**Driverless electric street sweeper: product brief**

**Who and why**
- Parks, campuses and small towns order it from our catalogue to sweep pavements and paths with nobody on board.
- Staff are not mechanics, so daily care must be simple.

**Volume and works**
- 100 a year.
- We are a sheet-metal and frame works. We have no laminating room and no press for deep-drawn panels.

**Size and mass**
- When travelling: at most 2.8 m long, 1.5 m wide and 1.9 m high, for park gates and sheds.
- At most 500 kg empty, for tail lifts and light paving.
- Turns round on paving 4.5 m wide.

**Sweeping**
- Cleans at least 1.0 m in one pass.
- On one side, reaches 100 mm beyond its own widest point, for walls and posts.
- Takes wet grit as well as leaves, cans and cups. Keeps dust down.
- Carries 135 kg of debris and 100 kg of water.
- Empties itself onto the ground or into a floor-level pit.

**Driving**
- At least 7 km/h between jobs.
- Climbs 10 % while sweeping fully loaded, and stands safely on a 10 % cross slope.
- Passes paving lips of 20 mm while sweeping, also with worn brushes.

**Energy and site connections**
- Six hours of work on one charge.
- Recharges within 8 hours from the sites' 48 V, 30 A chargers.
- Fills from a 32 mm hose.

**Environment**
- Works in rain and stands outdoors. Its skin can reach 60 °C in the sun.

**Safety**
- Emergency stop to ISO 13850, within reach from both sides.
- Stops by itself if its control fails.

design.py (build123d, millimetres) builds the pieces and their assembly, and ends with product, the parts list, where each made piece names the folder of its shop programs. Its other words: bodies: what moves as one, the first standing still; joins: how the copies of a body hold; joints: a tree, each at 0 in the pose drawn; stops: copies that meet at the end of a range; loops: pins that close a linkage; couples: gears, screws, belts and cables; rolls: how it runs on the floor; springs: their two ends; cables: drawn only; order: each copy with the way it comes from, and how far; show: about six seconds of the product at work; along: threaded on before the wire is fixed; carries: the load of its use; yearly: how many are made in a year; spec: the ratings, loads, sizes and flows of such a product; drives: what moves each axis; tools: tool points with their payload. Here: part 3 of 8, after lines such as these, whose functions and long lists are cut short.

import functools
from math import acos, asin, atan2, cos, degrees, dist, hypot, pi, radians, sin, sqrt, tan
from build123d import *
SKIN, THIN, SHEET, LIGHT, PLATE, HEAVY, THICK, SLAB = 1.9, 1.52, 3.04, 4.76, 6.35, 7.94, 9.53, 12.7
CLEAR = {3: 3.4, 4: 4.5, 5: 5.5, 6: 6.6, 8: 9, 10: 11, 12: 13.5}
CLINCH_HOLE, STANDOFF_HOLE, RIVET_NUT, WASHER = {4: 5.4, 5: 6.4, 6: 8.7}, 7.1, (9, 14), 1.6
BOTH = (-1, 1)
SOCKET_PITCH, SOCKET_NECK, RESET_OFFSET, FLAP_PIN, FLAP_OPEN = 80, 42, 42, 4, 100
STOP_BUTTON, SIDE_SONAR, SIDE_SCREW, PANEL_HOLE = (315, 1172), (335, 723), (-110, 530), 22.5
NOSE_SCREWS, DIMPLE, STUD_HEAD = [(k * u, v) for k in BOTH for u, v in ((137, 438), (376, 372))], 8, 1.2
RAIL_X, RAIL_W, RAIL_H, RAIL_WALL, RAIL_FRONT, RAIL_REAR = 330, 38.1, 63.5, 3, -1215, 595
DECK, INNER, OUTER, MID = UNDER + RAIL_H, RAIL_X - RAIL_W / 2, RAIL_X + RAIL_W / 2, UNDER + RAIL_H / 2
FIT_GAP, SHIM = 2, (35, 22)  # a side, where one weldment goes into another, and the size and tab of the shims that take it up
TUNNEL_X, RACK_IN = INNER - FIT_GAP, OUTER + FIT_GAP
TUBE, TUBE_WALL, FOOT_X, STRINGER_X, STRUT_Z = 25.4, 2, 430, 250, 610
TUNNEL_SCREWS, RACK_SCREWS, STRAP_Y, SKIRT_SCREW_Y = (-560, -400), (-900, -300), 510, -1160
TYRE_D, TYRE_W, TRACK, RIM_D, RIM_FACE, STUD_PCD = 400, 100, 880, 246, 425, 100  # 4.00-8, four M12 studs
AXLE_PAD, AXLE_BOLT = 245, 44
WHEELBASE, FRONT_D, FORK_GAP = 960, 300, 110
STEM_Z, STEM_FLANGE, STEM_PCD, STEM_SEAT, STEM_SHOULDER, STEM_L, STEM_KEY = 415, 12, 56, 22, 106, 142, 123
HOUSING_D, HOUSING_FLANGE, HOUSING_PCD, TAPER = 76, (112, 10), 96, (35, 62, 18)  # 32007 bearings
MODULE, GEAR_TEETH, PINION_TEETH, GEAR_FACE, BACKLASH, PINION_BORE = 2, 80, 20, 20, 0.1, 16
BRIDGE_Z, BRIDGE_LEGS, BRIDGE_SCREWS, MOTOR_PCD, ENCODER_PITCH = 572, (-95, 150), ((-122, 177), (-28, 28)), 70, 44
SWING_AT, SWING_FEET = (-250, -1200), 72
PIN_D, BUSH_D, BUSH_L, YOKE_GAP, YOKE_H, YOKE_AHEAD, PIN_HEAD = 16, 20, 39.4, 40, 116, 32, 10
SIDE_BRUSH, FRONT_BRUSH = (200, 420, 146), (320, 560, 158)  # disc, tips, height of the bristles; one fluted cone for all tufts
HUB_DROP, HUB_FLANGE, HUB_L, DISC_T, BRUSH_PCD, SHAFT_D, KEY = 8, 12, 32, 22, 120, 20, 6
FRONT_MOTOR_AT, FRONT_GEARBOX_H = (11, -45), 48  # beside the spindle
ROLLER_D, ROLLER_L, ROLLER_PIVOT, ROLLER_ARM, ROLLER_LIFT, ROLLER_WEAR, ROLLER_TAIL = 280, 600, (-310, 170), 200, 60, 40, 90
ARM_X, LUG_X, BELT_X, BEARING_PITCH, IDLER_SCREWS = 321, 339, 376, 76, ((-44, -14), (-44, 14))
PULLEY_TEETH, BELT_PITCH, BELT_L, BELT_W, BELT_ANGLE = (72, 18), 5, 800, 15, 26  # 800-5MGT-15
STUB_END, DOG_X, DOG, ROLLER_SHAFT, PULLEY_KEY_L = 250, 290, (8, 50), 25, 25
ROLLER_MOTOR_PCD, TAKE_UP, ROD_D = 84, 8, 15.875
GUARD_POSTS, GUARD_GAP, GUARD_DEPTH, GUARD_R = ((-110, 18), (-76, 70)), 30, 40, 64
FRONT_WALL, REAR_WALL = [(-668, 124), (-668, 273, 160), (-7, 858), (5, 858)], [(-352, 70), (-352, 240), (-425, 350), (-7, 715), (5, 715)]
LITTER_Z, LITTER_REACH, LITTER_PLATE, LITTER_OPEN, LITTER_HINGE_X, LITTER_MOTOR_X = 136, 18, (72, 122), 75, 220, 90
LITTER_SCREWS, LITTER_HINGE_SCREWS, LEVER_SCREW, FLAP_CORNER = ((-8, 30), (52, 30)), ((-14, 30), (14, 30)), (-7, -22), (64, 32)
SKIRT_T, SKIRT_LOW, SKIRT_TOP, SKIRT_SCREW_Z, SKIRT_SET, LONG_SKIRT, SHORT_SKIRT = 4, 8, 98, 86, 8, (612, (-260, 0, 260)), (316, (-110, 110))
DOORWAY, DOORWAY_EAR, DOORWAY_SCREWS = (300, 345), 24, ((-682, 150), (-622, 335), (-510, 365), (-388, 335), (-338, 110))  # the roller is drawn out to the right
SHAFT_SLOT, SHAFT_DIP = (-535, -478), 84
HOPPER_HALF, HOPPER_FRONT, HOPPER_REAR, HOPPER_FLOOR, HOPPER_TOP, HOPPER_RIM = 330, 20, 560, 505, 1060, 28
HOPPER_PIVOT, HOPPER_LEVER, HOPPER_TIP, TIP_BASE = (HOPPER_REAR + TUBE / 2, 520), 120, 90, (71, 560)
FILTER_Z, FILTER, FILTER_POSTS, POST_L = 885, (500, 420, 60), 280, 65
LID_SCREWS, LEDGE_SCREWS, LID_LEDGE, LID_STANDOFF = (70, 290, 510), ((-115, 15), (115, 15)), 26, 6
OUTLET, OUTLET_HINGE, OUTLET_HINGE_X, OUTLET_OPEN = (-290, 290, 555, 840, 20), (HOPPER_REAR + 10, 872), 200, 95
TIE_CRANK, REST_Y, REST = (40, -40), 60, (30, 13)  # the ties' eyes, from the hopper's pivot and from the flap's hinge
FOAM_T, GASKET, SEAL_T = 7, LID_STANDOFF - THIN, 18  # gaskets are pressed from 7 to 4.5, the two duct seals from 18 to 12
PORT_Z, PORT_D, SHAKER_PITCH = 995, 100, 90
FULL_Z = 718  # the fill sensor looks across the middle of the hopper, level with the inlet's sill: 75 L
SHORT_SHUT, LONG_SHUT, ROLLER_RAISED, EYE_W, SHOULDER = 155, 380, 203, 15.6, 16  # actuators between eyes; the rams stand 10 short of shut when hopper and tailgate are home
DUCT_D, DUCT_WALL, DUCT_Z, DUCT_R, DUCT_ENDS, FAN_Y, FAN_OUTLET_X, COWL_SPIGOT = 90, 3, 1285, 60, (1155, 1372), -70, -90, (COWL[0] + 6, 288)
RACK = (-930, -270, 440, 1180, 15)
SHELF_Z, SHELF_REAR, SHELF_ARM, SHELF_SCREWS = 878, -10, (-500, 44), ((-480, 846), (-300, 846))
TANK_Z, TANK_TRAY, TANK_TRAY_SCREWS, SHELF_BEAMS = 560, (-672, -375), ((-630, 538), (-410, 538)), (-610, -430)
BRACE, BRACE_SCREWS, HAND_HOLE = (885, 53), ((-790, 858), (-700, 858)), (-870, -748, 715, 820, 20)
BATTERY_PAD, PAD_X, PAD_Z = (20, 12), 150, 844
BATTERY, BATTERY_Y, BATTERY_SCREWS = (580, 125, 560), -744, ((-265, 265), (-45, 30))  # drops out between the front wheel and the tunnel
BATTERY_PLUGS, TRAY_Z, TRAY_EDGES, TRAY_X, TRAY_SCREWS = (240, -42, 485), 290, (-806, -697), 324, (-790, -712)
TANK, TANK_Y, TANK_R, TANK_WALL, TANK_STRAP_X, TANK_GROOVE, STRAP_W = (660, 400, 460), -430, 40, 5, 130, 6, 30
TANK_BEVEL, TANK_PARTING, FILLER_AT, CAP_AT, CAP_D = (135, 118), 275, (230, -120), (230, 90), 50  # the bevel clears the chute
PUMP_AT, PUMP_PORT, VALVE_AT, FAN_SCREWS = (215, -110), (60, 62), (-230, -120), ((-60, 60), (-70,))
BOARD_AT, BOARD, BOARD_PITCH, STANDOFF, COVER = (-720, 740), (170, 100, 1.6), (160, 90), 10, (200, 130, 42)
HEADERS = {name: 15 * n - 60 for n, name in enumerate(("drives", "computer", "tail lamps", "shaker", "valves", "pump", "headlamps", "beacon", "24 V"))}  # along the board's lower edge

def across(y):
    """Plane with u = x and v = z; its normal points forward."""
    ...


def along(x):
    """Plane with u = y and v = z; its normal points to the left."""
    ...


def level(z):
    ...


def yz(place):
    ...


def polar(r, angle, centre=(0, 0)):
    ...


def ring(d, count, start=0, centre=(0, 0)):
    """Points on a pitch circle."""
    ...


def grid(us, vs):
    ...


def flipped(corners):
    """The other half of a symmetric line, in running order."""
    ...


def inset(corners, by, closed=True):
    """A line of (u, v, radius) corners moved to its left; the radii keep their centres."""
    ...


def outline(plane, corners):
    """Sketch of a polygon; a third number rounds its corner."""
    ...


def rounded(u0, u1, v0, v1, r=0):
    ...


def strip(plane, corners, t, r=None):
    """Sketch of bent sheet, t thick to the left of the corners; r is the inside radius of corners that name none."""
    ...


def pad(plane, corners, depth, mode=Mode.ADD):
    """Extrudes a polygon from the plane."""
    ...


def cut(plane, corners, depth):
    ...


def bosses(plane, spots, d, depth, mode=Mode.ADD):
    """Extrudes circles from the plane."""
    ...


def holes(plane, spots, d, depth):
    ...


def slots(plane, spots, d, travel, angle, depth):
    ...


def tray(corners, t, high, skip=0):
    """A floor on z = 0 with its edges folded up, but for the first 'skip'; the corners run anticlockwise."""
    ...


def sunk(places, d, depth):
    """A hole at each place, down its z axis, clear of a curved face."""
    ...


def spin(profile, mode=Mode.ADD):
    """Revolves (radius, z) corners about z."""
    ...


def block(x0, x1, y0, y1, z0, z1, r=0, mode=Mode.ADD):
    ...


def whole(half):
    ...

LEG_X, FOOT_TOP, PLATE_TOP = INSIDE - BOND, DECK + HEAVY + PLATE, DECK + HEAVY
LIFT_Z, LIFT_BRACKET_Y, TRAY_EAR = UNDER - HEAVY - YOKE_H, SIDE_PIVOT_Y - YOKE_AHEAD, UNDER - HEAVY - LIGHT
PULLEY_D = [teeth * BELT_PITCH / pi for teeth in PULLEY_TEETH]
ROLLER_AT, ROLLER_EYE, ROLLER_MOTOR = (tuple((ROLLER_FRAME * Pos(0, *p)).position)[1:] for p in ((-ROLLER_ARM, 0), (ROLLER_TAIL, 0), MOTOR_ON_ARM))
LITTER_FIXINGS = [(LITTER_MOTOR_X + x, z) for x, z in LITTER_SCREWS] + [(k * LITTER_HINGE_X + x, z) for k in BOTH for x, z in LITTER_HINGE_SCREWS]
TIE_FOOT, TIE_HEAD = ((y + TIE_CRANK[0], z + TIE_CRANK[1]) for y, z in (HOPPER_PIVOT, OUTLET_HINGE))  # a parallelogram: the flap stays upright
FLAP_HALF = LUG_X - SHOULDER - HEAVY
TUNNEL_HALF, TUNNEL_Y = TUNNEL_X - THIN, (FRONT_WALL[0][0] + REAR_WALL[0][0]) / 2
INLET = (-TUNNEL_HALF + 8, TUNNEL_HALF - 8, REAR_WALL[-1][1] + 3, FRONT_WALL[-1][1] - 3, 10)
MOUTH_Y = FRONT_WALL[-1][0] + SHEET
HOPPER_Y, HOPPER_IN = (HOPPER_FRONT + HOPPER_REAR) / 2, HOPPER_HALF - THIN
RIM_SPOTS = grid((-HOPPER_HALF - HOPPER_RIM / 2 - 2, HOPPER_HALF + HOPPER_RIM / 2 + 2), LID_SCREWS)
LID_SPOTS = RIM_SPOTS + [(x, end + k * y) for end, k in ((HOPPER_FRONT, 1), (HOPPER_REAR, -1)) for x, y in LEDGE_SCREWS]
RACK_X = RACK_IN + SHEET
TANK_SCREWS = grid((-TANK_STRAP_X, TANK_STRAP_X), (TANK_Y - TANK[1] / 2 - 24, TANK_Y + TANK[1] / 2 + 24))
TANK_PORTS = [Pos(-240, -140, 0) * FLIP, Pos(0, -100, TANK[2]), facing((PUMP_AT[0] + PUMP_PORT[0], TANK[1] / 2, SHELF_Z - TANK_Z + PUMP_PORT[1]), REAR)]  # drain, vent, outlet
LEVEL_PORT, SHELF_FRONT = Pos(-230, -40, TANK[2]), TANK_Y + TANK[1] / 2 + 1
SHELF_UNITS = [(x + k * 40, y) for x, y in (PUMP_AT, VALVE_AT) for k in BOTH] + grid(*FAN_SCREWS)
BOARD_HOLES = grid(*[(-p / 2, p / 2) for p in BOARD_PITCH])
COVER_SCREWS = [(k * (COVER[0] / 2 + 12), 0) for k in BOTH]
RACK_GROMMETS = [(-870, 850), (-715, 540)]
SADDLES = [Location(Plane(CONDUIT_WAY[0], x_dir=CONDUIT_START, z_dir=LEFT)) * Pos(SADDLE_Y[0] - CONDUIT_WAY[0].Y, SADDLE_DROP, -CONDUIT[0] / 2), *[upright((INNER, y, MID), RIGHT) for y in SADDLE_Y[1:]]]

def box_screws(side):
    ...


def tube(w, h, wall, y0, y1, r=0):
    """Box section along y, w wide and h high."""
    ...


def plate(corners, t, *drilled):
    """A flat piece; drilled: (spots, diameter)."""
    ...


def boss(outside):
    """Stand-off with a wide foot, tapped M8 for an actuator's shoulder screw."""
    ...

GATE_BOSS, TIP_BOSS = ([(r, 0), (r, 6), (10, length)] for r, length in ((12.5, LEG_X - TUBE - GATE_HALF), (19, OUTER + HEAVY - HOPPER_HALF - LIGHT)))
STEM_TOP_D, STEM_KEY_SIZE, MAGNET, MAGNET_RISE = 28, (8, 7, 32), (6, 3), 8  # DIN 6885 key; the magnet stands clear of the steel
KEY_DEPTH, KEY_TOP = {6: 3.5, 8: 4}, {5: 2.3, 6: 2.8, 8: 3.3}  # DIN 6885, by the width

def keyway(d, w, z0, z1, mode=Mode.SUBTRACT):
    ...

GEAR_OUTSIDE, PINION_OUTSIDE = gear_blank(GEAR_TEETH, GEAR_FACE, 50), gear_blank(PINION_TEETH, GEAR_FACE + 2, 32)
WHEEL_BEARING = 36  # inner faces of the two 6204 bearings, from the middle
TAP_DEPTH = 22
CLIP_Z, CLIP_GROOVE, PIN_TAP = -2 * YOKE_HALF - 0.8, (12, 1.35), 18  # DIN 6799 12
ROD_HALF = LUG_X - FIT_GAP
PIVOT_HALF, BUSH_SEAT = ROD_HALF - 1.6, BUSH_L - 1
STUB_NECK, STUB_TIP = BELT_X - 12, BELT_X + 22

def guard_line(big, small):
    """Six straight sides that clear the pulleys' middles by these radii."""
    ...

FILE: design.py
@functools.cache
def make_belt_guard():
    """Lies on its outside, so y is turned over."""
    with BuildPart() as guard:
        over = lambda spots: [(u, -v) for u, v in spots[::-1]]
        tray(over(guard_line(GUARD_R - 4, 27)), SKIN, GUARD_DEPTH + 1)
        holes(Plane.XY, over(GUARD_POSTS), CLEAR[6], SKIN)
    return guard.part


@functools.cache
def make_pivot_tube():
    with BuildPart() as pivot:
        spin(rounded(TUBE / 2 - 3, TUBE / 2, -PIVOT_HALF, PIVOT_HALF))
        for k in BOTH:
            holes(level(k * PIVOT_HALF), [(0, 0)], BUSH_D, -k * BUSH_SEAT)
    return pivot.part


@functools.cache
def make_pivot_rod():
    with BuildPart() as rod:
        Cylinder(ROD_D / 2, 2 * ROD_HALF)
        for k in BOTH:
            holes(level(k * ROD_HALF), [(0, 0)], 8, -k * TAP_DEPTH)
    return rod.part


TUNNEL_LOW, EAR_FRONT, EAR_REAR = REAR_WALL[0][1], FRONT_WALL[0][0] - DOORWAY_EAR, REAR_WALL[0][0] + DOORWAY_EAR


def arch(front, rear, top):
    """A notch in the tunnel's lower edge, from the rear."""
    r = (rear - front) / 2 - 1
    return [(rear, TUNNEL_LOW), (rear, top, r), (front, top, r), (front, TUNNEL_LOW)]


def on_slope(line, y):
    """The point at y on the long straight of a chute wall."""
    (y0, z0, *_), (y1, z1) = line[-3:-1]
    return y, z0 + (y - y0) * (z1 - z0) / (y1 - y0)


@functools.cache
def make_tunnel_side():
    front, rear = inset(FRONT_WALL, 6, False), inset(REAR_WALL, -6, False)
    shoulder, hanger = on_slope(front, -440), TUNNEL_SCREWS[0] - 20
    behind = [(*on_slope(rear, -366), 5), (-366, 275, 10), (EAR_REAR, 228, 10), (EAR_REAR, TUNNEL_LOW, 5)]
    ahead = [(EAR_FRONT, TUNNEL_LOW, 5), (EAR_FRONT, 322, 10), (hanger, 369, 10), (hanger, shoulder[1], 10), (*shoulder, 5)]
    doorway = arch(TUNNEL_Y - DOORWAY[0] / 2, TUNNEL_Y + DOORWAY[0] / 2, DOORWAY[1])
    return plate([*front[-2:], *rear[:-3:-1], *behind, *doorway, *ahead], THIN, (grid(TUNNEL_SCREWS, [MID]), CLEAR[6]), (DOORWAY_SCREWS, CLINCH_HOLE[5]))


@functools.cache
def make_tunnel_door():
    """Its outline passes the lift arm and the side brush's actuator on the way out."""
    top = DOORWAY_SCREWS[2][1] + 12
    rear = [(-400, top, 20), (-372, 340, 20), (-372, 275, 20), (-354, 235, 20), (-354, 128, 5), (EAR_REAR, 128, 5), (EAR_REAR, TUNNEL_LOW, 5)]
    front = [(EAR_FRONT, TUNNEL_LOW, 5), (EAR_FRONT, 170, 10), (-670, 215, 20), (-640, 345, 20), (-560, top, 20)]
    return plate([*rear, *arch(*SHAFT_SLOT, ROLLER_AT[1] + 28), *front], THIN, (DOORWAY_SCREWS, CLEAR[5]), ([(TUNNEL_Y + dy, SKIRT_SCREW_Z) for dy in SHORT_SKIRT[1]], CLINCH_HOLE[5]))


def tunnel_wall(line, nuts):
    with BuildPart() as wall:
        extrude(strip(Plane.YZ, line, THIN), TUNNEL_HALF, both=True)
        holes(across(min(line, key=lambda p: p[1])[0] + 5), nuts, CLINCH_HOLE[5], 10)
    return wall.part


@functools.cache
def make_tunnel_front():
    return tunnel_wall(FRONT_WALL, [(x, LITTER_Z + z) for x, z in LITTER_FIXINGS])


@functools.cache
def make_tunnel_rear():
    return tunnel_wall(REAR_WALL[::-1], grid(LONG_SKIRT[1], [SKIRT_SCREW_Z]))


@functools.cache
def make_litter_flap():
    """Carries the front skirt, and swings up with it to let cans, cups and leaves in; y is the height over the road."""
    lever = (LITTER_MOTOR_X + LEVER_SCREW[0], LITTER_Z + LEVER_SCREW[1])
    return plate(rounded(-LONG_SKIRT[0] / 2, LONG_SKIRT[0] / 2, *LITTER_PLATE, 3), THIN, (grid(LONG_SKIRT[1], [SKIRT_SCREW_Z]), CLINCH_HOLE[5]), ([lever], CLEAR[5]))


def frame(corners, wide, t):
    """A flat frame round an opening."""
    with BuildPart() as piece:
        pad(Plane.XY, inset(corners, -wide), t)
        cut(Plane.XY, corners, t)
    return piece.part


@functools.cache
def make_chute_flange():
    return frame(rounded(*INLET), 20, SHEET)


@functools.cache
def make_chute_seal():
    return frame(rounded(*INLET), 18, SEAL_T)


@functools.cache
def make_port_seal():
    return frame(rounded(*[k * PORT_D / 2 for k in BOTH] * 2, PORT_D / 2), 14, SEAL_T)


def top_edge(length, top, dips):
    """From right to left; a side skirt and its strip dip under the roller's shaft."""
    dip = [(48, top, 5), (30, SHAFT_DIP - SKIRT_SCREW_Z, 5)] * dips
    return whole([(length / 2, top, 3), *dip])


def skirt(length, screws, dips=False, corner=None):
    """Slotted, to be let down as it wears."""
    with BuildPart() as rubber:
        low = SKIRT_LOW - SKIRT_SCREW_Z
        foot = [(length / 2 - corner[0], low, 3), (length / 2, low + corner[1], 3)] if corner else [(length / 2, low, 3)]
        pad(Plane.XY, [*flipped(foot), *foot, *top_edge(length, SKIRT_TOP + SKIRT_SET - SKIRT_SCREW_Z, dips)], SKIRT_T)
        slots(Plane.XY, grid(screws, [SKIRT_SET / 2]), CLEAR[5], SKIRT_SET, 90, SKIRT_T)
    return rubber.part


def clamp_strip(length, screws, dips=False):
    half = SKIRT_TOP - SKIRT_SCREW_Z
    low = -half - 4 * dips
    return plate([(-length / 2, low, 3), (length / 2, low, 3), *top_edge(length, half, dips)], SKIN, (grid(screws, [0]), CLEAR[5]))


@functools.cache
def make_long_skirt():
    return skirt(*LONG_SKIRT)


@functools.cache
def make_flap_skirt():
    """Its corners are cut to pass the side brushes."""
    return skirt(*LONG_SKIRT, corner=FLAP_CORNER)


@functools.cache
def make_short_skirt():
    return skirt(*SHORT_SKIRT, dips=True)


@functools.cache
def make_long_strip():
    return clamp_strip(*LONG_SKIRT)


@functools.cache
def make_short_strip():
    return clamp_strip(*SHORT_SKIRT, dips=True)


# ================================================================ hopper
@functools.cache
def make_tub():
    with BuildPart() as tub:
        half = [(HOPPER_HALF, HOPPER_FLOOR), (HOPPER_HALF, HOPPER_TOP - THIN), (HOPPER_HALF + HOPPER_RIM, HOPPER_TOP - THIN)]
        extrude(strip(across(HOPPER_REAR), flipped(half) + half, THIN), HOPPER_REAR - HOPPER_FRONT)
        holes(level(HOPPER_TOP), RIM_SPOTS, STANDOFF_HOLE, -THIN)
        holes(along(HOPPER_HALF), [(HOPPER_Y, FULL_Z)], PANEL_HOLE, -THIN)
    return tub.part


def hopper_end():
    """An end wall between the tub's sides, with a ledge for the lid; it looks forward."""
    extrude(strip(Plane.YZ, [(LID_LEDGE, HOPPER_TOP), (0, HOPPER_TOP), (0, HOPPER_FLOOR + THIN)], THIN), HOPPER_IN, both=True)
    pad(across(30), [(-HOPPER_IN, HOPPER_FLOOR + THIN, 2), (HOPPER_IN, HOPPER_FLOOR + THIN, 2), (HOPPER_IN, HOPPER_TOP), (-HOPPER_IN, HOPPER_TOP)], 40, Mode.INTERSECT)
    holes(level(HOPPER_TOP), LEDGE_SCREWS, STANDOFF_HOLE, -THIN)


@functools.cache
def make_hopper_front():
    with BuildPart() as wall:
        hopper_end()
        cut(Plane.XZ, rounded(*INLET), -THIN)
        holes(Plane.XZ, [(0, PORT_Z)], PORT_D, -THIN)
    return wall.part


SHAKER_GLAND = (200, 990)


@functools.cache
def make_hopper_rear():
    with BuildPart() as wall:
        hopper_end()
        cut(Plane.XZ, rounded(*OUTLET), -THIN)
        holes(Plane.XZ, [(-SHAKER_GLAND[0], SHAKER_GLAND[1])], 14, -THIN)
    return wall.part


@functools.cache
def make_filter_deck():
    with BuildPart() as deck:
        half = (HOPPER_REAR - HOPPER_FRONT) / 2 - THIN
        block(-HOPPER_IN, HOPPER_IN, -half, half, 0, THIN)
        cut(Plane.XY, inset(rounded(-FILTER[0] / 2, FILTER[0] / 2, -FILTER[1] / 2, FILTER[1] / 2, 30), 20), THIN)
        holes(Plane.XY, grid((-FILTER_POSTS, FILTER_POSTS), [0]), CLINCH_HOLE[6], THIN)
    return deck.part


@functools.cache
def make_baffle():
    """Slotted trough under the filter, where the coarse dust drops out."""
    with BuildPart() as baffle:
        half = [(FILTER[1] / 2 - 10, -24), (FILTER[1] / 2 - 10, 0)]
        extrude(strip(Plane.YZ, flipped(half) + half, THIN), FILTER[0] / 2, both=True)
        with BuildSketch(level(-24)) as slots:
            with GridLocations(150, 45, 3, 8):
                SlotOverall(120, 14)
        extrude(slots.sketch, THIN, mode=Mode.SUBTRACT)
    return baffle.part


@functools.cache
def make_filter_clamp():
    with BuildPart() as clamp:
        extrude(strip(Plane.YZ, [(-70, 20), (-70, 0), (70, 0), (70, 20)], SKIN), FILTER_POSTS + 15, both=True)
        holes(Plane.XY, grid((-FILTER_POSTS, FILTER_POSTS), [0]), CLEAR[6], SKIN)
        holes(Plane.XY, grid((-200, -115, 115, 200), [0]), 70, SKIN)
        holes(Plane.XY, ring(SHAKER_PITCH, 2), CLINCH_HOLE[5], SKIN)
    return clamp.part


LID_LINE = rounded(-HOPPER_HALF - HOPPER_RIM, HOPPER_HALF + HOPPER_RIM, HOPPER_FRONT, HOPPER_REAR, 8)


@functools.cache
def make_lid():
    return plate(LID_LINE, SKIN, (LID_SPOTS, CLEAR[5]))


@functools.cache
def make_lid_gasket():
    with BuildPart() as gasket:
        pad(Plane.XY, LID_LINE, FOAM_T)
        block(-HOPPER_IN, HOPPER_IN, HOPPER_FRONT + LID_LEDGE, HOPPER_REAR - LID_LEDGE, 0, FOAM_T, 5, Mode.SUBTRACT)
        holes(Plane.XY, LID_SPOTS, STANDOFF_HOLE, FOAM_T)
    return gasket.part


@functools.cache
def make_outlet_gasket():
    return frame(rounded(*OUTLET), 14, FOAM_T)


@functools.cache
def make_filter_gasket():
    a, b = FILTER[0] / 2, FILTER[1] / 2
    return frame(inset(rounded(-a, a, -b, b, 18), 14), 14, FOAM_T)


@functools.cache
def make_outlet_flap():
    with BuildPart() as flap:
        x, low, high = FLAP_HALF - 2 * THIN, OUTLET[2] - 16, OUTLET[3] + 16
        tray([(x, high), (-x, high), (-x, low), (x, low)], THIN, 25, skip=1)
    return flap.part


@functools.cache
def make_flap_lever():
    """The origin is the flap's hinge."""
    y, z = TIE_CRANK
    return plate([(0, -220, 3), (15, -220, 3), (y + 15, z - 10, 20), (y + 15, z + 16, 14), (0, z + 16, 3)], HEAVY, ([TIE_CRANK], 8))


@functools.cache
def make_hopper_ear():
    """Spreads the actuator's push to the pivot tube; the origin is the pivot."""
    corners = [(19, -13, 12), (19, 30, 12), (-HOPPER_LEVER + 15, HOPPER_LEVER + 40, 25), (-HOPPER_LEVER - 45, HOPPER_LEVER + 10, 25), (-HOPPER_LEVER - 20, -13, 15), (-22, -13, 5), (0, -24, 14)]
    return plate(corners, LIGHT, ([(0, 0)], TUBE + 0.2))


@functools.cache
def make_tip_boss():
    return boss(TIP_BOSS)


# ================================================================ rack, tank and controller
WALL_SCREWS = [*SHELF_SCREWS, *TANK_TRAY_SCREWS, *BRACE_SCREWS]


def rack_wall(side, *drilled):
    return plate(rounded(*RACK), SHEET, (grid(RACK_SCREWS + TUNNEL_SCREWS[:1], [MID]) + WALL_SCREWS, CLEAR[6]), (box_screws(side), CLINCH_HOLE[5]), *drilled)


@functools.cache
def make_power_wall():
    """The battery's plugs are reached through its window."""
    with BuildPart() as wall:
        add(rack_wall(1, ([yz(SADDLES[0])], CLINCH_HOLE[6])))
        cut(Plane.XY, rounded(*HAND_HOLE), SHEET)
    return wall.part


@functools.cache
def make_signal_wall():
    at = lambda spots: [(BOARD_AT[0] + u, BOARD_AT[1] + v) for u, v in spots]
    return rack_wall(-1, (RACK_GROMMETS, 50), (at(BOARD_HOLES), 4.2), (at(COVER_SCREWS), CLINCH_HOLE[5]))


def channel(front, rear, depth, screws, z):
    """Between the rack's walls, with its top at height z."""
    extrude(strip(across(rear), [(RACK_IN, -depth), (RACK_IN, 0), (-RACK_IN, 0), (-RACK_IN, -depth)], SHEET, 4), rear - front)
    holes(along(-RACK_IN), [(y, height - z) for y, height in screws], CLINCH_HOLE[6], 2 * RACK_IN)


@functools.cache
def make_shelf():
    """For fan, pump and valves; its flanges run on beside the tank."""
    with BuildPart() as shelf:
        channel(SHELF_ARM[0], SHELF_REAR, SHELF_ARM[1], SHELF_SCREWS, SHELF_Z)
        block(-RACK_X, RACK_X, SHELF_ARM[0], SHELF_FRONT, -SHEET - 6, 0, mode=Mode.SUBTRACT)
        holes(Plane.XY, TANK_SCREWS[1::2], CLINCH_HOLE[6], -SHEET)
        holes(Plane.XY, SHELF_UNITS, CLEAR[5], -SHEET)
    return shelf.part


@functools.cache
def make_tank_tray():
    with BuildPart() as bearer:
        channel(*TANK_TRAY, 36, TANK_TRAY_SCREWS, TANK_Z)
        holes(Plane.XY, TANK_SCREWS[::2], CLINCH_HOLE[6], -SHEET)
        holes(Plane.XY, [(TANK_PORTS[0].position.X, TANK_Y + TANK_PORTS[0].position.Y)], 40, -SHEET)
    return bearer.part


SHELF_BEAM_HALF = RACK_IN - 11


@functools.cache
def make_shelf_beam():
    with BuildPart() as beam:
        tube(TUBE, TUBE, TUBE_WALL, -SHELF_BEAM_HALF, SHELF_BEAM_HALF)
    return beam.part

BRACE_HALF = BATTERY[1] / 2 + BATTERY_PAD[1] - 1  # the pads are pressed by 1


@functools.cache
def make_rack_brace():
    """A cap between the walls, whose pads steady the battery's top; it lies on its back."""
    with BuildPart() as brace:
        top, depth = BRACE
        tray(grid([2 * SKIN - RACK_IN], (BRACE_HALF - SKIN, SKIN - BRACE_HALF)) + grid([RACK_IN - 2 * SKIN], (SKIN - BRACE_HALF, BRACE_HALF - SKIN)), SKIN, depth)
        holes(along(-RACK_IN), [(BATTERY_Y - y, top - z) for y, z in BRACE_SCREWS], CLINCH_HOLE[6], 2 * RACK_IN)
    return brace.part


@functools.cache
def make_battery_tray():
    """A stirrup under the rails; it is let down with the battery."""
    with BuildPart() as tray:
        leg, ear, (front, rear) = BATTERY[0] / 2 + 6 + LIGHT, TRAY_EAR - TRAY_Z, TRAY_EDGES
        half = [(leg, 0), (leg, ear), (TRAY_X + 9, ear)]
        extrude(strip(across(rear - BATTERY_Y), flipped(half) + half, LIGHT), rear - front)
        holes(Plane.XY, grid(*BATTERY_SCREWS), CLEAR[8], LIGHT)
        holes(level(ear), grid((-TRAY_X, TRAY_X), [y - BATTERY_Y for y in TRAY_SCREWS]), CLEAR[6], LIGHT)
    return tray.part


@functools.cache
def tank_form(wall):
    with BuildPart() as form:
        half, seat = TANK[0] / 2 - wall, STRAP_W / 2 + 0.3 + wall * tan(radians(7.5))
        groove = [(-seat - 22, 0), (-seat, TANK_GROOVE), (seat, TANK_GROOVE), (seat + 22, 0)]
        stations = [(-half, 0), *[(k * TANK_STRAP_X + x, deep) for k in BOTH for x, deep in groove], (half, 0)]
        flank = TANK[1] / 2
        section = [(*corner, TANK_R) for corner in ((-flank, 0), (flank - TANK_BEVEL[0], 0), (flank, TANK_BEVEL[1]), (flank, TANK[2]), (-flank, TANK[2]))]
        loft([outline(along(x), inset(section, wall + deep)) for x, deep in stations], ruled=True)
        ends = form.faces().sort_by(Axis.X)
        fillet(ends[0].edges() + ends[-1].edges(), TANK_R - 5 - wall)
        for k in BOTH:  # a step stiffens each end
            loft([outline(along(k * (half + out)), rounded(-a, a, TANK_PARTING - b, TANK_PARTING + b, 30)) for out, a, b in ((0, 148, 138), (6, 118, 108))], ruled=True)
    return form.part


@functools.cache
def make_tank():
    with BuildPart() as tank:
        add(tank_form(0))
        add(tank_form(TANK_WALL), mode=Mode.SUBTRACT)
        sunk([*TANK_PORTS, LEVEL_PORT], 20, 10)
        holes(level(TANK[2]), [FILLER_AT], SOCKET_NECK, -10)
        holes(level(TANK[2]), [CAP_AT], CAP_D, -10)
    return tank.part


STRAP_TOP = TANK[2] - TANK_GROOVE + FOAM_T - 2  # presses its pad by 2


@functools.cache
def make_strap_pad():
    """Takes up the scatter of the moulding."""
    return plate(rounded(1 - STRAP_W / 2, STRAP_W / 2 - 1, TANK_R - TANK[1] / 2, TANK[1] / 2 - TANK_R, 3), -FOAM_T)


@functools.cache
def make_tank_strap():
    """From the tray, over the tank, to the shelf."""
    with BuildPart() as strap:
        flank, foot, r, step = TANK[1] / 2 - TANK_GROOVE, TANK[1] / 2 + 36, TANK_R - TANK_GROOVE, SHELF_Z - TANK_Z
        extrude(strip(Plane.YZ, [(-foot, 0), (-flank, 0), (-flank, STRAP_TOP, r), (flank, STRAP_TOP, r), (flank, step), (foot, step)], THIN), STRAP_W / 2, both=True)
        holes(Plane.XY, [(0, y - TANK_Y) for _, y in TANK_SCREWS[:2]], CLEAR[6], step + THIN)
    return strap.part


COMB_H, LEAD_RISE = 23, STANDOFF - SHEET + BOARD[2] + 3


@functools.cache
def make_lead_comb():
    return plate(rounded(-COVER[0] / 2, COVER[0] / 2, 0, COMB_H, 1), FOAM_T, (grid(HEADERS.values(), [LEAD_RISE]), 6))


@functools.cache
def make_controller_cover():
    """The leads leave downward through a foam comb; y is up."""
    with BuildPart() as cover:
        a, b, high = COVER[0] / 2, COVER[1] / 2, COVER[2]
        half = [(a, high), (a, 0), (a + 22, 0)]
        extrude(strip(Plane.XZ, flipped(half) + half, THIN), b, both=True)
        extrude(strip(Plane.YZ, [(-b - 2 * THIN, COMB_H - 1), (-b - 2 * THIN, high), (b + 2 * THIN, high), (b + 2 * THIN, 1)], THIN), a - 2 * THIN, both=True)
        holes(Plane.XY, COVER_SCREWS, CLEAR[5], THIN)
    return cover.part


@functools.cache
def make_controller_board():
    return plate(rounded(-BOARD[0] / 2, BOARD[0] / 2, -BOARD[1] / 2, BOARD[1] / 2), BOARD[2], (BOARD_HOLES, 3.2))


# ================================================================ standard parts
def lathe(*profile):
    """A round part from (radius, z) corners."""
    with BuildPart() as part:
        spin(list(profile))
    return part.part


def hexagon(flats):
    return ring(flats / cos(pi / 6), 6)


@functools.cache
def make_cap_screw(d, length):
    with BuildPart() as screw:
        head = {4: 7, 5: 8.5, 6: 10, 8: 13, 10: 16}[d] / 2
        spin([(0, -length), (d / 2, -length), (d / 2, 0), (head, 0), (head, d), (0, d)])
        cut(level(d), hexagon({4: 3, 5: 4, 6: 5, 8: 6, 10: 8}[d]), -d / 2)
    return screw.part


@functools.cache
def make_button_screw(d, length):
    with BuildPart() as screw:
        head, high = {3: 5.7, 4: 7.6, 5: 9.5, 6: 10.5}[d] / 2, 0.55 * d
        spin([(0, -length), (d / 2, -length), (d / 2, 0), (head, 0), (head, 0.08 * d), (0.4 * d, high), (0, high)])
        cut(level(high), hexagon(d - 2 if d > 4 else d / 2 + 0.5), -0.3 * d)
    return screw.part


@functools.cache
def make_sunk_screw(length):
    with BuildPart() as screw:
        spin([(0, -length), (2, -length), (2, 2 - SUNK_HEAD / 2), (SUNK_HEAD / 2, 0), (0, 0)])
        cut(Plane.XY, hexagon(2.5), -1.5)
    return screw.part


@functools.cache
def make_tapping_screw(length):
    return lathe((0, -length), (0.4, -length), (2.1, 3.4 - length), (2.1, 0), (4, 0), (4, 2), (2.6, 3.5), (0, 3.5))


@functools.cache
def make_stud(d, length):
    return lathe((0, 0), (d / 2, 0), (d / 2, length), (0, length))


@functools.cache
def make_bonding_stud():
    return lathe((0, 0), (11.5, 0), (11.5, STUD_HEAD), (3, STUD_HEAD), (3, STUD_HEAD + 13), (0, STUD_HEAD + 13))


@functools.cache
def make_set_screw():
    return lathe((0, -8), (2.4, -8), (3, -7.4), (3, 0), (0, 0))


@functools.cache
def make_nut(d, flats, high):
    return plate(hexagon(flats), high, ([(0, 0)], d))


@functools.cache
def make_ring(inside, outside, high):
    return lathe(*rounded(inside / 2, outside / 2, 0, high))


@functools.cache
def make_shim():
    half, tab, slot = SHIM[0] / 2, SHIM[1], CLEAR[6] / 2
    with BuildPart() as shim:
        pad(Plane.XY, whole([(6, -half - tab, 2), (6, -half), (half, -half, 3), (half, half, 3)]), FIT_GAP)
        cut(Plane.XY, rounded(-slot, slot, -slot, 2 * half, slot), FIT_GAP)
    return shim.part


@functools.cache
def make_clinch_nut(d):
    body, high = {4: (7.9, 2), 5: (8.7, 2), 6: (11, 4)}[d]
    return lathe((d / 2, -0.9), (CLINCH_HOLE[d] / 2, -0.9), (CLINCH_HOLE[d] / 2, 0), (body / 2, 0), (body / 2, high), (d / 2, high))


@functools.cache
def make_hex_post(length):
    """M6, male below and female above."""
    with BuildPart() as post:
        pad(Plane.XY, hexagon(10), length)
        bosses(Plane.XY, [(0, 0)], 6, -8)
        holes(level(length), [(0, 0)], 6, -12)
    return post.part


@functools.cache
def make_rubber_foot(d, high):
    return lathe((0, -high), (0.42 * d, -high), (d / 2, 0), (0, 0))


@functools.cache
def make_tie():
    """Two rod ends on a turnbuckle, which sets the squeeze of the flap's gasket; the eyes lie along x."""
    with BuildPart() as tie:
        length = dist(TIE_FOOT, TIE_HEAD)
        spin([(0, 10), (5, 10), (5, 36), (7, 36), (7, length - 36), (5, length - 36), (5, length - 10), (0, length - 10)])
        for d, wide in ((26, 10.5), (15, 14)):
            bosses(along(-wide / 2), [(0, 0), (0, length)], d, wide)
        holes(along(-7), [(0, 0), (0, length)], 10.02, 14)
    return tie.part


@functools.cache
def make_clip():
    with BuildPart() as clip:
        spin(rounded(CLIP_GROOVE[0] / 2, 11.5, 0, 1.3))
        block(0, 12, -5, 5, 0, 1.3, mode=Mode.SUBTRACT)
    return clip.part


@functools.cache
def make_shoulder_screw(length):
    """ISO 7379; the shoulder stands on z = 0."""
    with BuildPart() as screw:
        spin([(0, -13), (4, -13), (4, 0), (4.99, 0), (4.99, length), (8, length), (8, length + 7), (0, length + 7)])
        cut(level(length + 7), hexagon(5), -4)
    return screw.part


@functools.cache
def make_key(d, w, high, length):
    with BuildPart() as key:
        pad(along(d / 2 - KEY_DEPTH[w]), rounded(-w / 2, w / 2, -length / 2, length / 2, w / 2), high)
    return key.part


@functools.cache
def make_bearing_cone():
    """Its wide face stands on z = 0."""
    return lathe((17.5, 1), (18.5, 0), (28, 0), (28, 3.75), (24.5, 17.75), (17.5, 17.75))


@functools.cache
def make_bearing_cup():
    return lathe((28, 4), (31, 4), (31, TAPER[2] - 1), (30, TAPER[2]), (24.5, TAPER[2]))


@functools.cache
def make_lock_nut():
    with BuildPart() as nut:
        spin([(17.5, 0), (22, 0), (26, 2), (26, 8), (17.5, 8)])
        with PolarLocations(26, 4):
            Box(4, 5, 20, mode=Mode.SUBTRACT)
    return nut.part


# ================================================================ bought wheels, brushes and drives
@functools.cache
def make_tyre():
    with BuildPart() as tyre:
        r, w, seat = TYRE_D / 2, TYRE_W / 2, RIM_D / 2 - 6
        grooves = [p for z in (-20, 0, 20) for p in ((r, z - 2.5), (r - 5, z - 2), (r - 5, z + 2), (r, z + 2.5))]
        spin([(seat, 10 - w), (seat + 7, 10 - w), (seat + 16, -w, 12), (r - 1, -w, 24), (r, -24), *grooves, (r, 24), (r - 1, w, 24), (seat + 16, w, 12), (seat + 7, w - 10), (seat, w - 10)])
        with Locations(*[Rot(0, 0, 7.5 * n) * Pos(r, 0, k * (w - 8)) for n in range(48) for k in BOTH]):
            Box(16, 4, 30, mode=Mode.SUBTRACT)
    return tyre.part


@functools.cache
def make_rim():
    """z points outward from the middle of the tyre."""
    with BuildPart() as rim:
        r, w, face = RIM_D / 2, TYRE_W / 2 - 10, RIM_FACE - TRACK / 2
        spin([(29.2, face), (r - 22, face), (r - 10, -w), (r - 10, -w - 3), (r, -w - 3), (r, -w), (r - 6, -w), (r - 6, w), (r, w), (r, w + 5, 2), (r - 9, w + 5, 2), (r - 11, w - 16), (r - 20, w - 20), (r - 24, face + 4, 8), (29.2, face + 4)])
        holes(level(face), ring(STUD_PCD, 4, 45), CLEAR[12], 4)
    return rim.part


HUB_X = RIM_FACE - 12


@functools.cache
def make_transaxle():
    """Axle tubes with their pads, the gear case, and motor, brake and encoder beside it."""
    with BuildPart() as axle:
        pad_top = AXLE_PAD - TYRE_D / 2
        bosses(along(2 - HUB_X), [(0, 0)], 60, 2 * HUB_X - 4)
        pad(along(-60), [(-90, -90, 85), (100, -90, 85), (225, 5, 70), (225, 135, 70), (70, 135, 70), (-90, 90, 85)], 120)
        for x, d, length in ((60, 150, 170), (230, 125, 45), (275, 70, 20)):
            bosses(along(x), [(145, 55)], d, length)
        block(110, 180, 115, 175, 120, 150, 5)
        for k in BOTH:
            block(k * RAIL_X - 22, k * RAIL_X + 22, -AXLE_BOLT - 16, AXLE_BOLT + 16, pad_top - 12, pad_top, 4)
            block(k * RAIL_X - 22, k * RAIL_X + 22, -25, 25, 0, pad_top)
            holes(along(k * HUB_X), [(0, 0)], 30.1, -k * 150)
        holes(level(pad_top), grid((-RAIL_X, RAIL_X), (-AXLE_BOLT, AXLE_BOLT)), CLEAR[10], -12)
    return axle.part


@functools.cache
def make_half_shaft():
    """z points outward from the wheel's seat."""
    with BuildPart() as shaft:
        spin([(0, -160), (15, -160), (15, -12), (66, -12), (66, 0), (29, 0), (29, 18), (27, 20), (0, 20)])
        pad(level(20), hexagon(36), 14)
        spin([(0, 34), (11, 34), (11, 42, 4), (0, 42)])
        bosses(Plane.XY, ring(STUD_PCD, 4, 45), 12, 22)
    return shaft.part


@functools.cache
def make_front_tyre():
    return lathe((100, -42), (FRONT_D / 2, -42, 22), (FRONT_D / 2, 42, 22), (100, 42))


@functools.cache
def make_bearing_inner():
    return lathe((10, 0), (14.3, 0), (14.3, 4), (19, 4), (19, 10), (14.3, 10), (14.3, 14), (10, 14))


@functools.cache
def make_bearing_outer():
    return lathe((14.35, 0), (23.5, 0), (23.5, 14), (14.35, 14), (14.35, 10.03), (19.03, 10.03), (19.03, 3.97), (14.35, 3.97))


@functools.cache
def make_front_rim():
    half = [(23.48, WHEEL_BEARING + 14), (32, WHEEL_BEARING + 14), (32, 6), (92, 4), (94, 42), (100, 42)]
    return lathe((20, -WHEEL_BEARING), (20, WHEEL_BEARING), (23.48, WHEEL_BEARING), *half, *[(r, -z) for r, z in half[::-1]], (23.48, -WHEEL_BEARING))


@functools.cache
def brush_disc(d):
    with BuildPart() as disc:
        spin([(20.2, 0), (d / 2 - 4, 0), (d / 2, -6), (d / 2, -DISC_T), (20.2, -DISC_T)])
        holes(Plane.XY, ring(BRUSH_PCD, 4, 45), CLEAR[8], -DISC_T)
    return disc.part


@functools.cache
def bristles(d, tips, high):
    """A ring of tufts that fan out from the disc."""
    count = round(tips / 6)
    tufts = lambda r, deep: [polar(r - deep * (n % 2), 180 * n / count) for n in range(2 * count)]
    with BuildPart() as tuft:
        loft([outline(level(-DISC_T - drop), tufts(r, deep)) for r, deep, drop in ((d / 2 - 3, 3, 0), (tips / 2, 9, high - 14), (tips / 2 - 14, 7, high))], ruled=True)
        spin([(0, -DISC_T), (d / 2 - 26, -DISC_T), (tips / 2 - 75, -DISC_T - high), (0, -DISC_T - high)], Mode.SUBTRACT)
    return tuft.part


def make_side_disc():
    return brush_disc(SIDE_BRUSH[0])


def make_front_disc():
    return brush_disc(FRONT_BRUSH[0])


def make_side_bristles():
    return bristles(*SIDE_BRUSH)


def make_front_bristles():
    return bristles(*FRONT_BRUSH)


def motor_face(pcd=MOTOR_PCD):
    """Pilot, four M6 holes and the shaft's bore of a flange motor that stands on z = 0."""
    bosses(Plane.XY, [(0, 0)], 50, -3)
    holes(Plane.XY, ring(pcd, 4, 45), 6, 16)
    holes(level(-3), [(0, 0)], 25.1, 38)


def motor_shaft(d, key, neck, length):
    """With its key; the shoulder lies neck under the motor's face."""
    with BuildPart() as shaft:
        spin([(0, 35), (12.5, 35), (12.5, -neck), (d / 2 - 0.01, -neck), (d / 2 - 0.01, 0.8 - neck - length), (d / 2 - 0.8, -neck - length), (0, -neck - length)])
        block(0, d / 2 + key / 2 - 0.5, -key / 2, key / 2, 3 - neck - length, -neck - 3)
    return shaft.part


@functools.cache
def make_side_gearmotor():
    with BuildPart() as motor:
        spin([(0, 0), (44, 0), (44, 52), (40, 52), (40, 126, 5), (0, 126)])
        block(-12, 12, -52, -35, 85, 110, 3)
        motor_face()
    return motor.part


@functools.cache
def make_front_gearmotor():
    with BuildPart() as motor:
        bosses(Plane.XY, [(0, 0)], 92, FRONT_GEARBOX_H)
        bosses(level(20), [FRONT_MOTOR_AT], 76, FRONT_GEARBOX_H - 20)
        block(-40, 10, 10, 56, 14, 38, 8)
        with Locations((*FRONT_MOTOR_AT, FRONT_GEARBOX_H)):
            add(lathe((0, 0), (50, 0), (50, 60), (51.5, 60), (51.5, 68), (46, 76, 6), (0, 76)))
        motor_face()
    return motor.part


@functools.cache
def make_brush_shaft():
    with BuildPart() as shaft:
        add(motor_shaft(SHAFT_D, KEY, LIGHT + HUB_DROP, HUB_L - 1))
        holes(level(1 - LIGHT - HUB_DROP - HUB_L), [(0, 0)], 8, 20)
    return shaft.part


@functools.cache
def make_steering_servo():
    with BuildPart() as servo:
        spin([(0, 0), (42, 0), (42, 78), (0, 78)])
        block(-30, 30, -30, 30, 78, 230, 8)  # the top 40 are its spring brake
        block(-12, 12, 28, 48, 150, 180, 3)
        motor_face()
    return servo.part


PINION_Z = STEM_Z + STEM_SHOULDER - 1


@functools.cache
def make_steering_shaft():
    with BuildPart() as shaft:
        neck, length = BRIDGE_Z + LIGHT - PINION_Z - PINION_OUTSIDE[-1][1], PINION_OUTSIDE[-1][1] - 0.5
        add(motor_shaft(PINION_BORE, 5, neck, length))
        holes(level(-neck - length), [(0, 0)], 6, 16)
    return shaft.part


@functools.cache
def make_encoder():
    with BuildPart() as encoder:
        pad(Plane.XY, rounded(-28, 28, -18, 18, 17), 4)
        spin([(0, -9), (10, -9), (10, 0), (16, 0), (16, 22), (0, 22)])
        holes(Plane.XY, ring(ENCODER_PITCH, 2), CLEAR[4], 4)
    return encoder.part


WORM_Z, WORM_FOOT = STEM_Z + STEM_SHOULDER - PLATE_TOP, 12


@functools.cache
def make_swing_gearmotor():
    """A worm box on two feet, with its motor lying rearward."""
    with BuildPart() as box:
        block(-45, 58, -42, 42, WORM_Z + 2, WORM_Z + 58, 14)
        for k in BOTH:
            block(k * (SWING_FEET - 1) - 14, k * (SWING_FEET - 1) + 14, -14, 14, 0, WORM_FOOT, 2)
            block(k * 60 - 3, k * 60 + 3, -14, 14, 0, WORM_Z + 30)
        block(-60, 60, -14, 14, WORM_Z + 2, WORM_Z + 30)
        bosses(across(42), [(34, WORM_Z + 32)], 54, -110)
        holes(Plane.XY, [(0, 0)], 40.1, WORM_Z + 46)
        holes(Plane.XY, grid((-SWING_FEET, SWING_FEET), [0]), CLEAR[8], WORM_FOOT)
    return box.part


@functools.cache
def make_swing_sleeve():
    with BuildPart() as sleeve:
        spin(rounded(STEM_TOP_D / 2, 20, WORM_Z, WORM_Z + 45.9))
        keyway(STEM_TOP_D, STEM_KEY_SIZE[0], WORM_Z, WORM_Z + 46)
    return sleeve.part


def eye():
    """An actuator's eye about x."""
    bosses(along(-EYE_W / 2), [(0, 0)], 20, EYE_W)
    holes(along(-EYE_W / 2), [(0, 0)], 10.05, EYE_W)


def actuator_case(half, tube_d, length, rod_d):
    """From its eye along z, with the motor beside the tube."""
    with BuildPart() as case:
        block(-EYE_W / 2, EYE_W / 2, -8, 8, 6, 24)
        eye()
        block(-half, half, -half, 3 * half + 2, 22, 54, half - 2)
        bosses(level(54), [(0, 0)], tube_d, length - 54)
        bosses(level(54), [(0, 2 * half + 2)], 2 * half - 2, 2 * half + 40)
        holes(level(length), [(0, 0)], rod_d + 0.1, 40 - length)
    return case.part


def actuator_rod(d, length):
    with BuildPart() as rod:
        block(-5, 5, -5, 5, -22, -6)
        eye()
        bosses(level(-20), [(0, 0)], d, 20 - length)
    return rod.part


@functools.cache
def make_short_case():
    return actuator_case(16, 28, SHORT_SHUT - 24, 15)


@functools.cache
def make_short_rod():
    return actuator_rod(15, SHORT_SHUT - 40)


@functools.cache
def make_long_case():
    return actuator_case(20, 36, LONG_SHUT - 26, 20)


@functools.cache
def make_long_rod():
    return actuator_rod(20, LONG_SHUT - 44)


BEARING_X = ARM_X + HEAVY


@functools.cache
def make_roller():
    """Eight rows of bristles on a tube; z runs to the drive end, whose socket and slot fit the stub."""
    with BuildPart() as roller:
        rows = [p for n in range(8) for p in (polar(52, 45 * n - 9), polar(ROLLER_D / 2, 45 * n - 6), polar(ROLLER_D / 2, 45 * n + 6), polar(52, 45 * n + 9))]
        pad(level(-ROLLER_L / 2), rows, ROLLER_L)
        bosses(Plane.XY, [(0, 0)], ROLLER_SHAFT - 0.02, -STUB_NECK - 4)
        holes(level(STUB_END), [(0, 0)], ROLLER_SHAFT + 0.05, ROLLER_L)
        block(-DOG[1] / 2 - 1, DOG[1] / 2 + 1, -DOG[0] / 2 - 0.02, DOG[0] / 2 + 0.02, DOG_X - 6, ROLLER_L, mode=Mode.SUBTRACT)
    return roller.part


@functools.cache
def make_flange_housing():
    with BuildPart() as housing:
        pad(Plane.XY, [(-55, 0, 10), (0, -39, 32), (55, 0, 10), (0, 39, 32)], 11)
        bosses(Plane.XY, [(0, 0)], 60, 20)
        holes(Plane.XY, [(0, 0)], 34.1, 20)
        holes(Plane.XY, ring(BEARING_PITCH, 2), 10, 11)
    return housing.part


@functools.cache
def make_flange_insert():
    with BuildPart() as insert:
        spin(rounded(12.5, 17, 3.5, 30.5))
        holes(Plane.XZ, [(0, 25)], 6, -20)
    return insert.part


def pulley(pitch_d, d, key, hub):
    """Its teeth are left plain; the hub looks outward."""
    with BuildPart() as wheel:
        r, w = pitch_d / 2 - 0.57, BELT_W / 2 + 1.5
        web = [(r - 7, w), (r - 7, 3), (hub / 2, 3)] if r > 40 else [(hub / 2, w)]
        back = [(hub / 2, -12), (hub / 2, -3), (r - 7, -3), (r - 7, -w), (r, -w), (r, w)] if r > 40 else [(r + 4, -12), (r + 4, -w), (r, -w), (r, w), (r + 4, w), (r + 4, w + 1.5)]
        spin([(d / 2, -12), *back, *(web if r > 40 else [(hub / 2, w + 1.5)]), (hub / 2, 22), (d / 2, 22)])
        keyway(d, key, -12, 22)
        holes(Plane.XZ, [(0, 16)], 6, -hub / 2)
    return wheel.part


@functools.cache
def make_roller_pulley():
    return pulley(PULLEY_D[0], SHAFT_D, KEY, 40)


@functools.cache
def make_motor_pulley():
    return pulley(PULLEY_D[1], 14, 5, 28)


@functools.cache
def make_belt():
    with BuildPart() as belt:
        span = dist(ROLLER_AT, ROLLER_MOTOR)
        way = degrees(atan2(ROLLER_MOTOR[1] - ROLLER_AT[1], ROLLER_MOTOR[0] - ROLLER_AT[0]))
        step = (PULLEY_D[0] - PULLEY_D[1]) / 2
        wrap = degrees(atan2(sqrt(span**2 - step**2), step))
        for lift, mode in ((1.6, Mode.ADD), (-0.55, Mode.SUBTRACT)):
            big, small = ([polar(d / 2 + lift, way + a, at) for a in angles] for d, at, angles in zip(PULLEY_D, (ROLLER_AT, ROLLER_MOTOR), ((wrap, 180, -wrap), (-wrap, 0, wrap))))
            loop = Wire([Edge.make_three_point_arc(*big), Edge.make_line(big[2], small[0]), Edge.make_three_point_arc(*small), Edge.make_line(small[2], big[0])])
            extrude(Face(loop), BELT_W / 2, both=True, mode=mode)
    return belt.part


@functools.cache
def make_roller_motor():
    with BuildPart() as motor:
        spin([(0, 0), (50, 0), (50, 180), (42, 180), (42, 205, 6), (0, 205)])
        motor_face(ROLLER_MOTOR_PCD)
    return motor.part


@functools.cache
def make_roller_motor_shaft():
    return motor_shaft(14, 5, BELT_X - 12 - ARM_X, 34)


@functools.cache
def make_fan():
    """Scroll on a foot, with a grille over its inlet at the rear and a hose spigot on top; the origin is the middle of the wheel."""
    with BuildPart() as fan:
        low = SHELF_Z - PORT_Z
        pad(across(35), [(FAN_OUTLET_X - 40, low + 4, 110), (120, low + 4, 110), (120, 135, 115), (FAN_OUTLET_X - 40, 135)], 70)
        bosses(level(125), [(FAN_OUTLET_X, 0)], DUCT_D + 8, DUCT_ENDS[0] - PORT_Z - 125)
        bosses(level(125), [(FAN_OUTLET_X, 0)], DUCT_D, DUCT_ENDS[0] - PORT_Z - 95)
        block(-75, 75, -30, 30, low, low + 40)
        bosses(across(-35), [(0, 0)], 96, 95)
        bosses(across(35), [(0, 0)], PORT_D + 6, FAN_Y + 35 - MOUTH_Y)
        bosses(across(MOUTH_Y - FAN_Y), [(0, 0)], PORT_D + 32, 4)
        holes(across(31), [(0, 0)], 204, 62)
        cut(across(31), [(FAN_OUTLET_X - 36, 0), (0, 0), (FAN_OUTLET_X + 36, 130), (FAN_OUTLET_X - 36, 130)], 62)
        holes(level(128), [(FAN_OUTLET_X, 0)], DUCT_D - 5, 100)
        holes(across(30), [(0, 0)], PORT_D, FAN_Y + 32 - MOUTH_Y)
        for x in range(-40, 41, 10):
            half = sqrt(49**2 - (abs(x) + 4) ** 2)
            cut(across(MOUTH_Y - FAN_Y), rounded(x - 4, x + 4, -half, half), 3)
        holes(across(-30), [(0, 0)], 14.1, 60)
        holes(level(low), grid(FAN_SCREWS[0], [0]), 5, 14)
    return fan.part


@functools.cache
def make_impeller():
    with BuildPart() as wheel:
        spin([(0, -60), (7, -60), (7, -0.1), (97, -0.1), (97, 2), (14, 2), (14, 20), (0, 20)])
        for n in range(8):
            pad(level(2), [polar(48, 45 * n + 25), polar(96, 45 * n), polar(96, 45 * n + 1.5), polar(48, 45 * n + 28)], 50)
    return wheel.part


@functools.cache
def make_exhaust_hose():
    """From the fan, over the hopper's swing, to the cowl; its wire helix is left plain"""
    with BuildPart() as hose:
        ends = (FAN_OUTLET_X, FAN_Y), COWL_SPIGOT
        with BuildLine() as path:
            FilletPolyline((*ends[0], DUCT_ENDS[0]), (*ends[0], DUCT_Z), (*ends[1], DUCT_Z), (*ends[1], DUCT_ENDS[1]), radius=DUCT_R)
        with BuildSketch(Plane((*ends[0], DUCT_ENDS[0]))):
            Circle(DUCT_D / 2 + DUCT_WALL)
            Circle(DUCT_D / 2 - 0.2, mode=Mode.SUBTRACT)  # stretches over its spigots
        sweep(path=path.line)
    return hose.part


@functools.cache
def make_hose_clip():
    with BuildPart() as clip:
        r = DUCT_D / 2 + DUCT_WALL - 0.3
        spin(rounded(r, r + 0.8, 0, 12))
        block(r + 0.4, r + 11, -12, 12, 0, 12, 2)
    return clip.part


def litter_leaf(x0, x1):
    """From the axis, which is x, to the flap's upper edge."""
    pad(along(x0), [(-6, 6, 6), (-6, -8, 6), (8, -29, 3), (LITTER_REACH, -29), (LITTER_REACH, -15), (6, -6), (6, 6, 6)], x1 - x0)


@functools.cache
def make_litter_hinge_base():
    with BuildPart() as base:
        block(-24, 24, LITTER_REACH - 3, LITTER_REACH, -8, 40)
        holes(across(LITTER_REACH), LITTER_HINGE_SCREWS, CLEAR[5], 3)
        for x in (-24, 12.2):
            pad(along(x), [(-7, -7, 6), (LITTER_REACH, -7), (LITTER_REACH, 20), (-7, 7, 6)], 11.8)
        bosses(along(-24), [(0, 0)], 6, 48)
    return base.part


@functools.cache
def make_litter_hinge_leaf():
    with BuildPart() as leaf:
        litter_leaf(-12, 12)
        holes(along(-12), [(0, 0)], 6.1, 24)
    return leaf.part


@functools.cache
def make_litter_motor():
    """A worm box on the flap's axis, with its motor standing on it."""
    with BuildPart() as motor:
        pad(along(0), [(-16, -11, 11), (LITTER_REACH, -11), (LITTER_REACH, 40), (-16, 40, 4)], 44)
        bosses(level(40), [(22, 0)], 32, 80)
        block(-15, 59, LITTER_REACH - 3, LITTER_REACH, 20, 40)
        holes(across(LITTER_REACH), LITTER_SCREWS, CLEAR[5], 3)
        holes(along(0), [(0, 0)], 10.1, 30)
    return motor.part


@functools.cache
def make_litter_lever():
    with BuildPart() as lever:
        litter_leaf(2 * LEVER_SCREW[0] + 0.2, -0.2)
        bosses(along(-1), [(0, 0)], 10, 30.9)
        holes(across(LITTER_REACH), [LEVER_SCREW], 5, 9.5)
    return lever.part


@functools.cache
def make_filter():
    with BuildPart() as panel:
        a, b, high = FILTER[0] / 2, FILTER[1] / 2, FILTER[2]
        pleats = [(n * (a - 12) / 30, 6 if n % 2 else high - 6) for n in range(-30, 31)]
        pad(across(b - 12), pleats + [(u, v + 4) for u, v in pleats[::-1]], 2 * b - 24)
        add(frame(rounded(14 - a, a - 14, 14 - b, b - 14), 14, high))
    return panel.part


@functools.cache
def make_shaker():
    with BuildPart() as shaker:
        block(-56, 56, -25, 25, 0, 5, 6)
        block(-25, 25, -25, 25, 0, 30)
        bosses(across(55), [(0, 42)], 64, 110)
        holes(Plane.XY, ring(SHAKER_PITCH, 2), CLEAR[5], 5)
    return shaker.part


@functools.cache
def make_flap_hinge_base():
    """Welded to the hopper; the pin runs along z, and y points away from the wall."""
    with BuildPart() as base:
        wall = HOPPER_REAR - OUTLET_HINGE[0]
        block(-22, -4, wall, wall + 3, -24, 24)
        for z in (-24, 12.2):
            pad(level(z), [(-22, wall), (-4, wall), (7, -3, 5), (7, 7, 6), (-7, 7, 6)], 11.8)
        bosses(level(-24), [(0, 0)], 6, 48)
        pad(level(-24), [polar(r, a) for r, a in ((7.2, OUTLET_OPEN + 90), (7.2, OUTLET_OPEN + 125), (11, OUTLET_OPEN + 125), (11, OUTLET_OPEN + 90))], 48)
    return base.part


@functools.cache
def make_flap_hinge_leaf():
    with BuildPart() as leaf:
        seat = HOPPER_REAR + GASKET + THIN - OUTLET_HINGE[0]
        bosses(level(-12), [(0, 0)], 13, 24)
        block(0, 45, seat, seat + 4, -12, 12)
        block(0, 4, 0, 10, -12, 12)
        holes(level(-12), [(0, 0)], 6.1, 24)
    return leaf.part
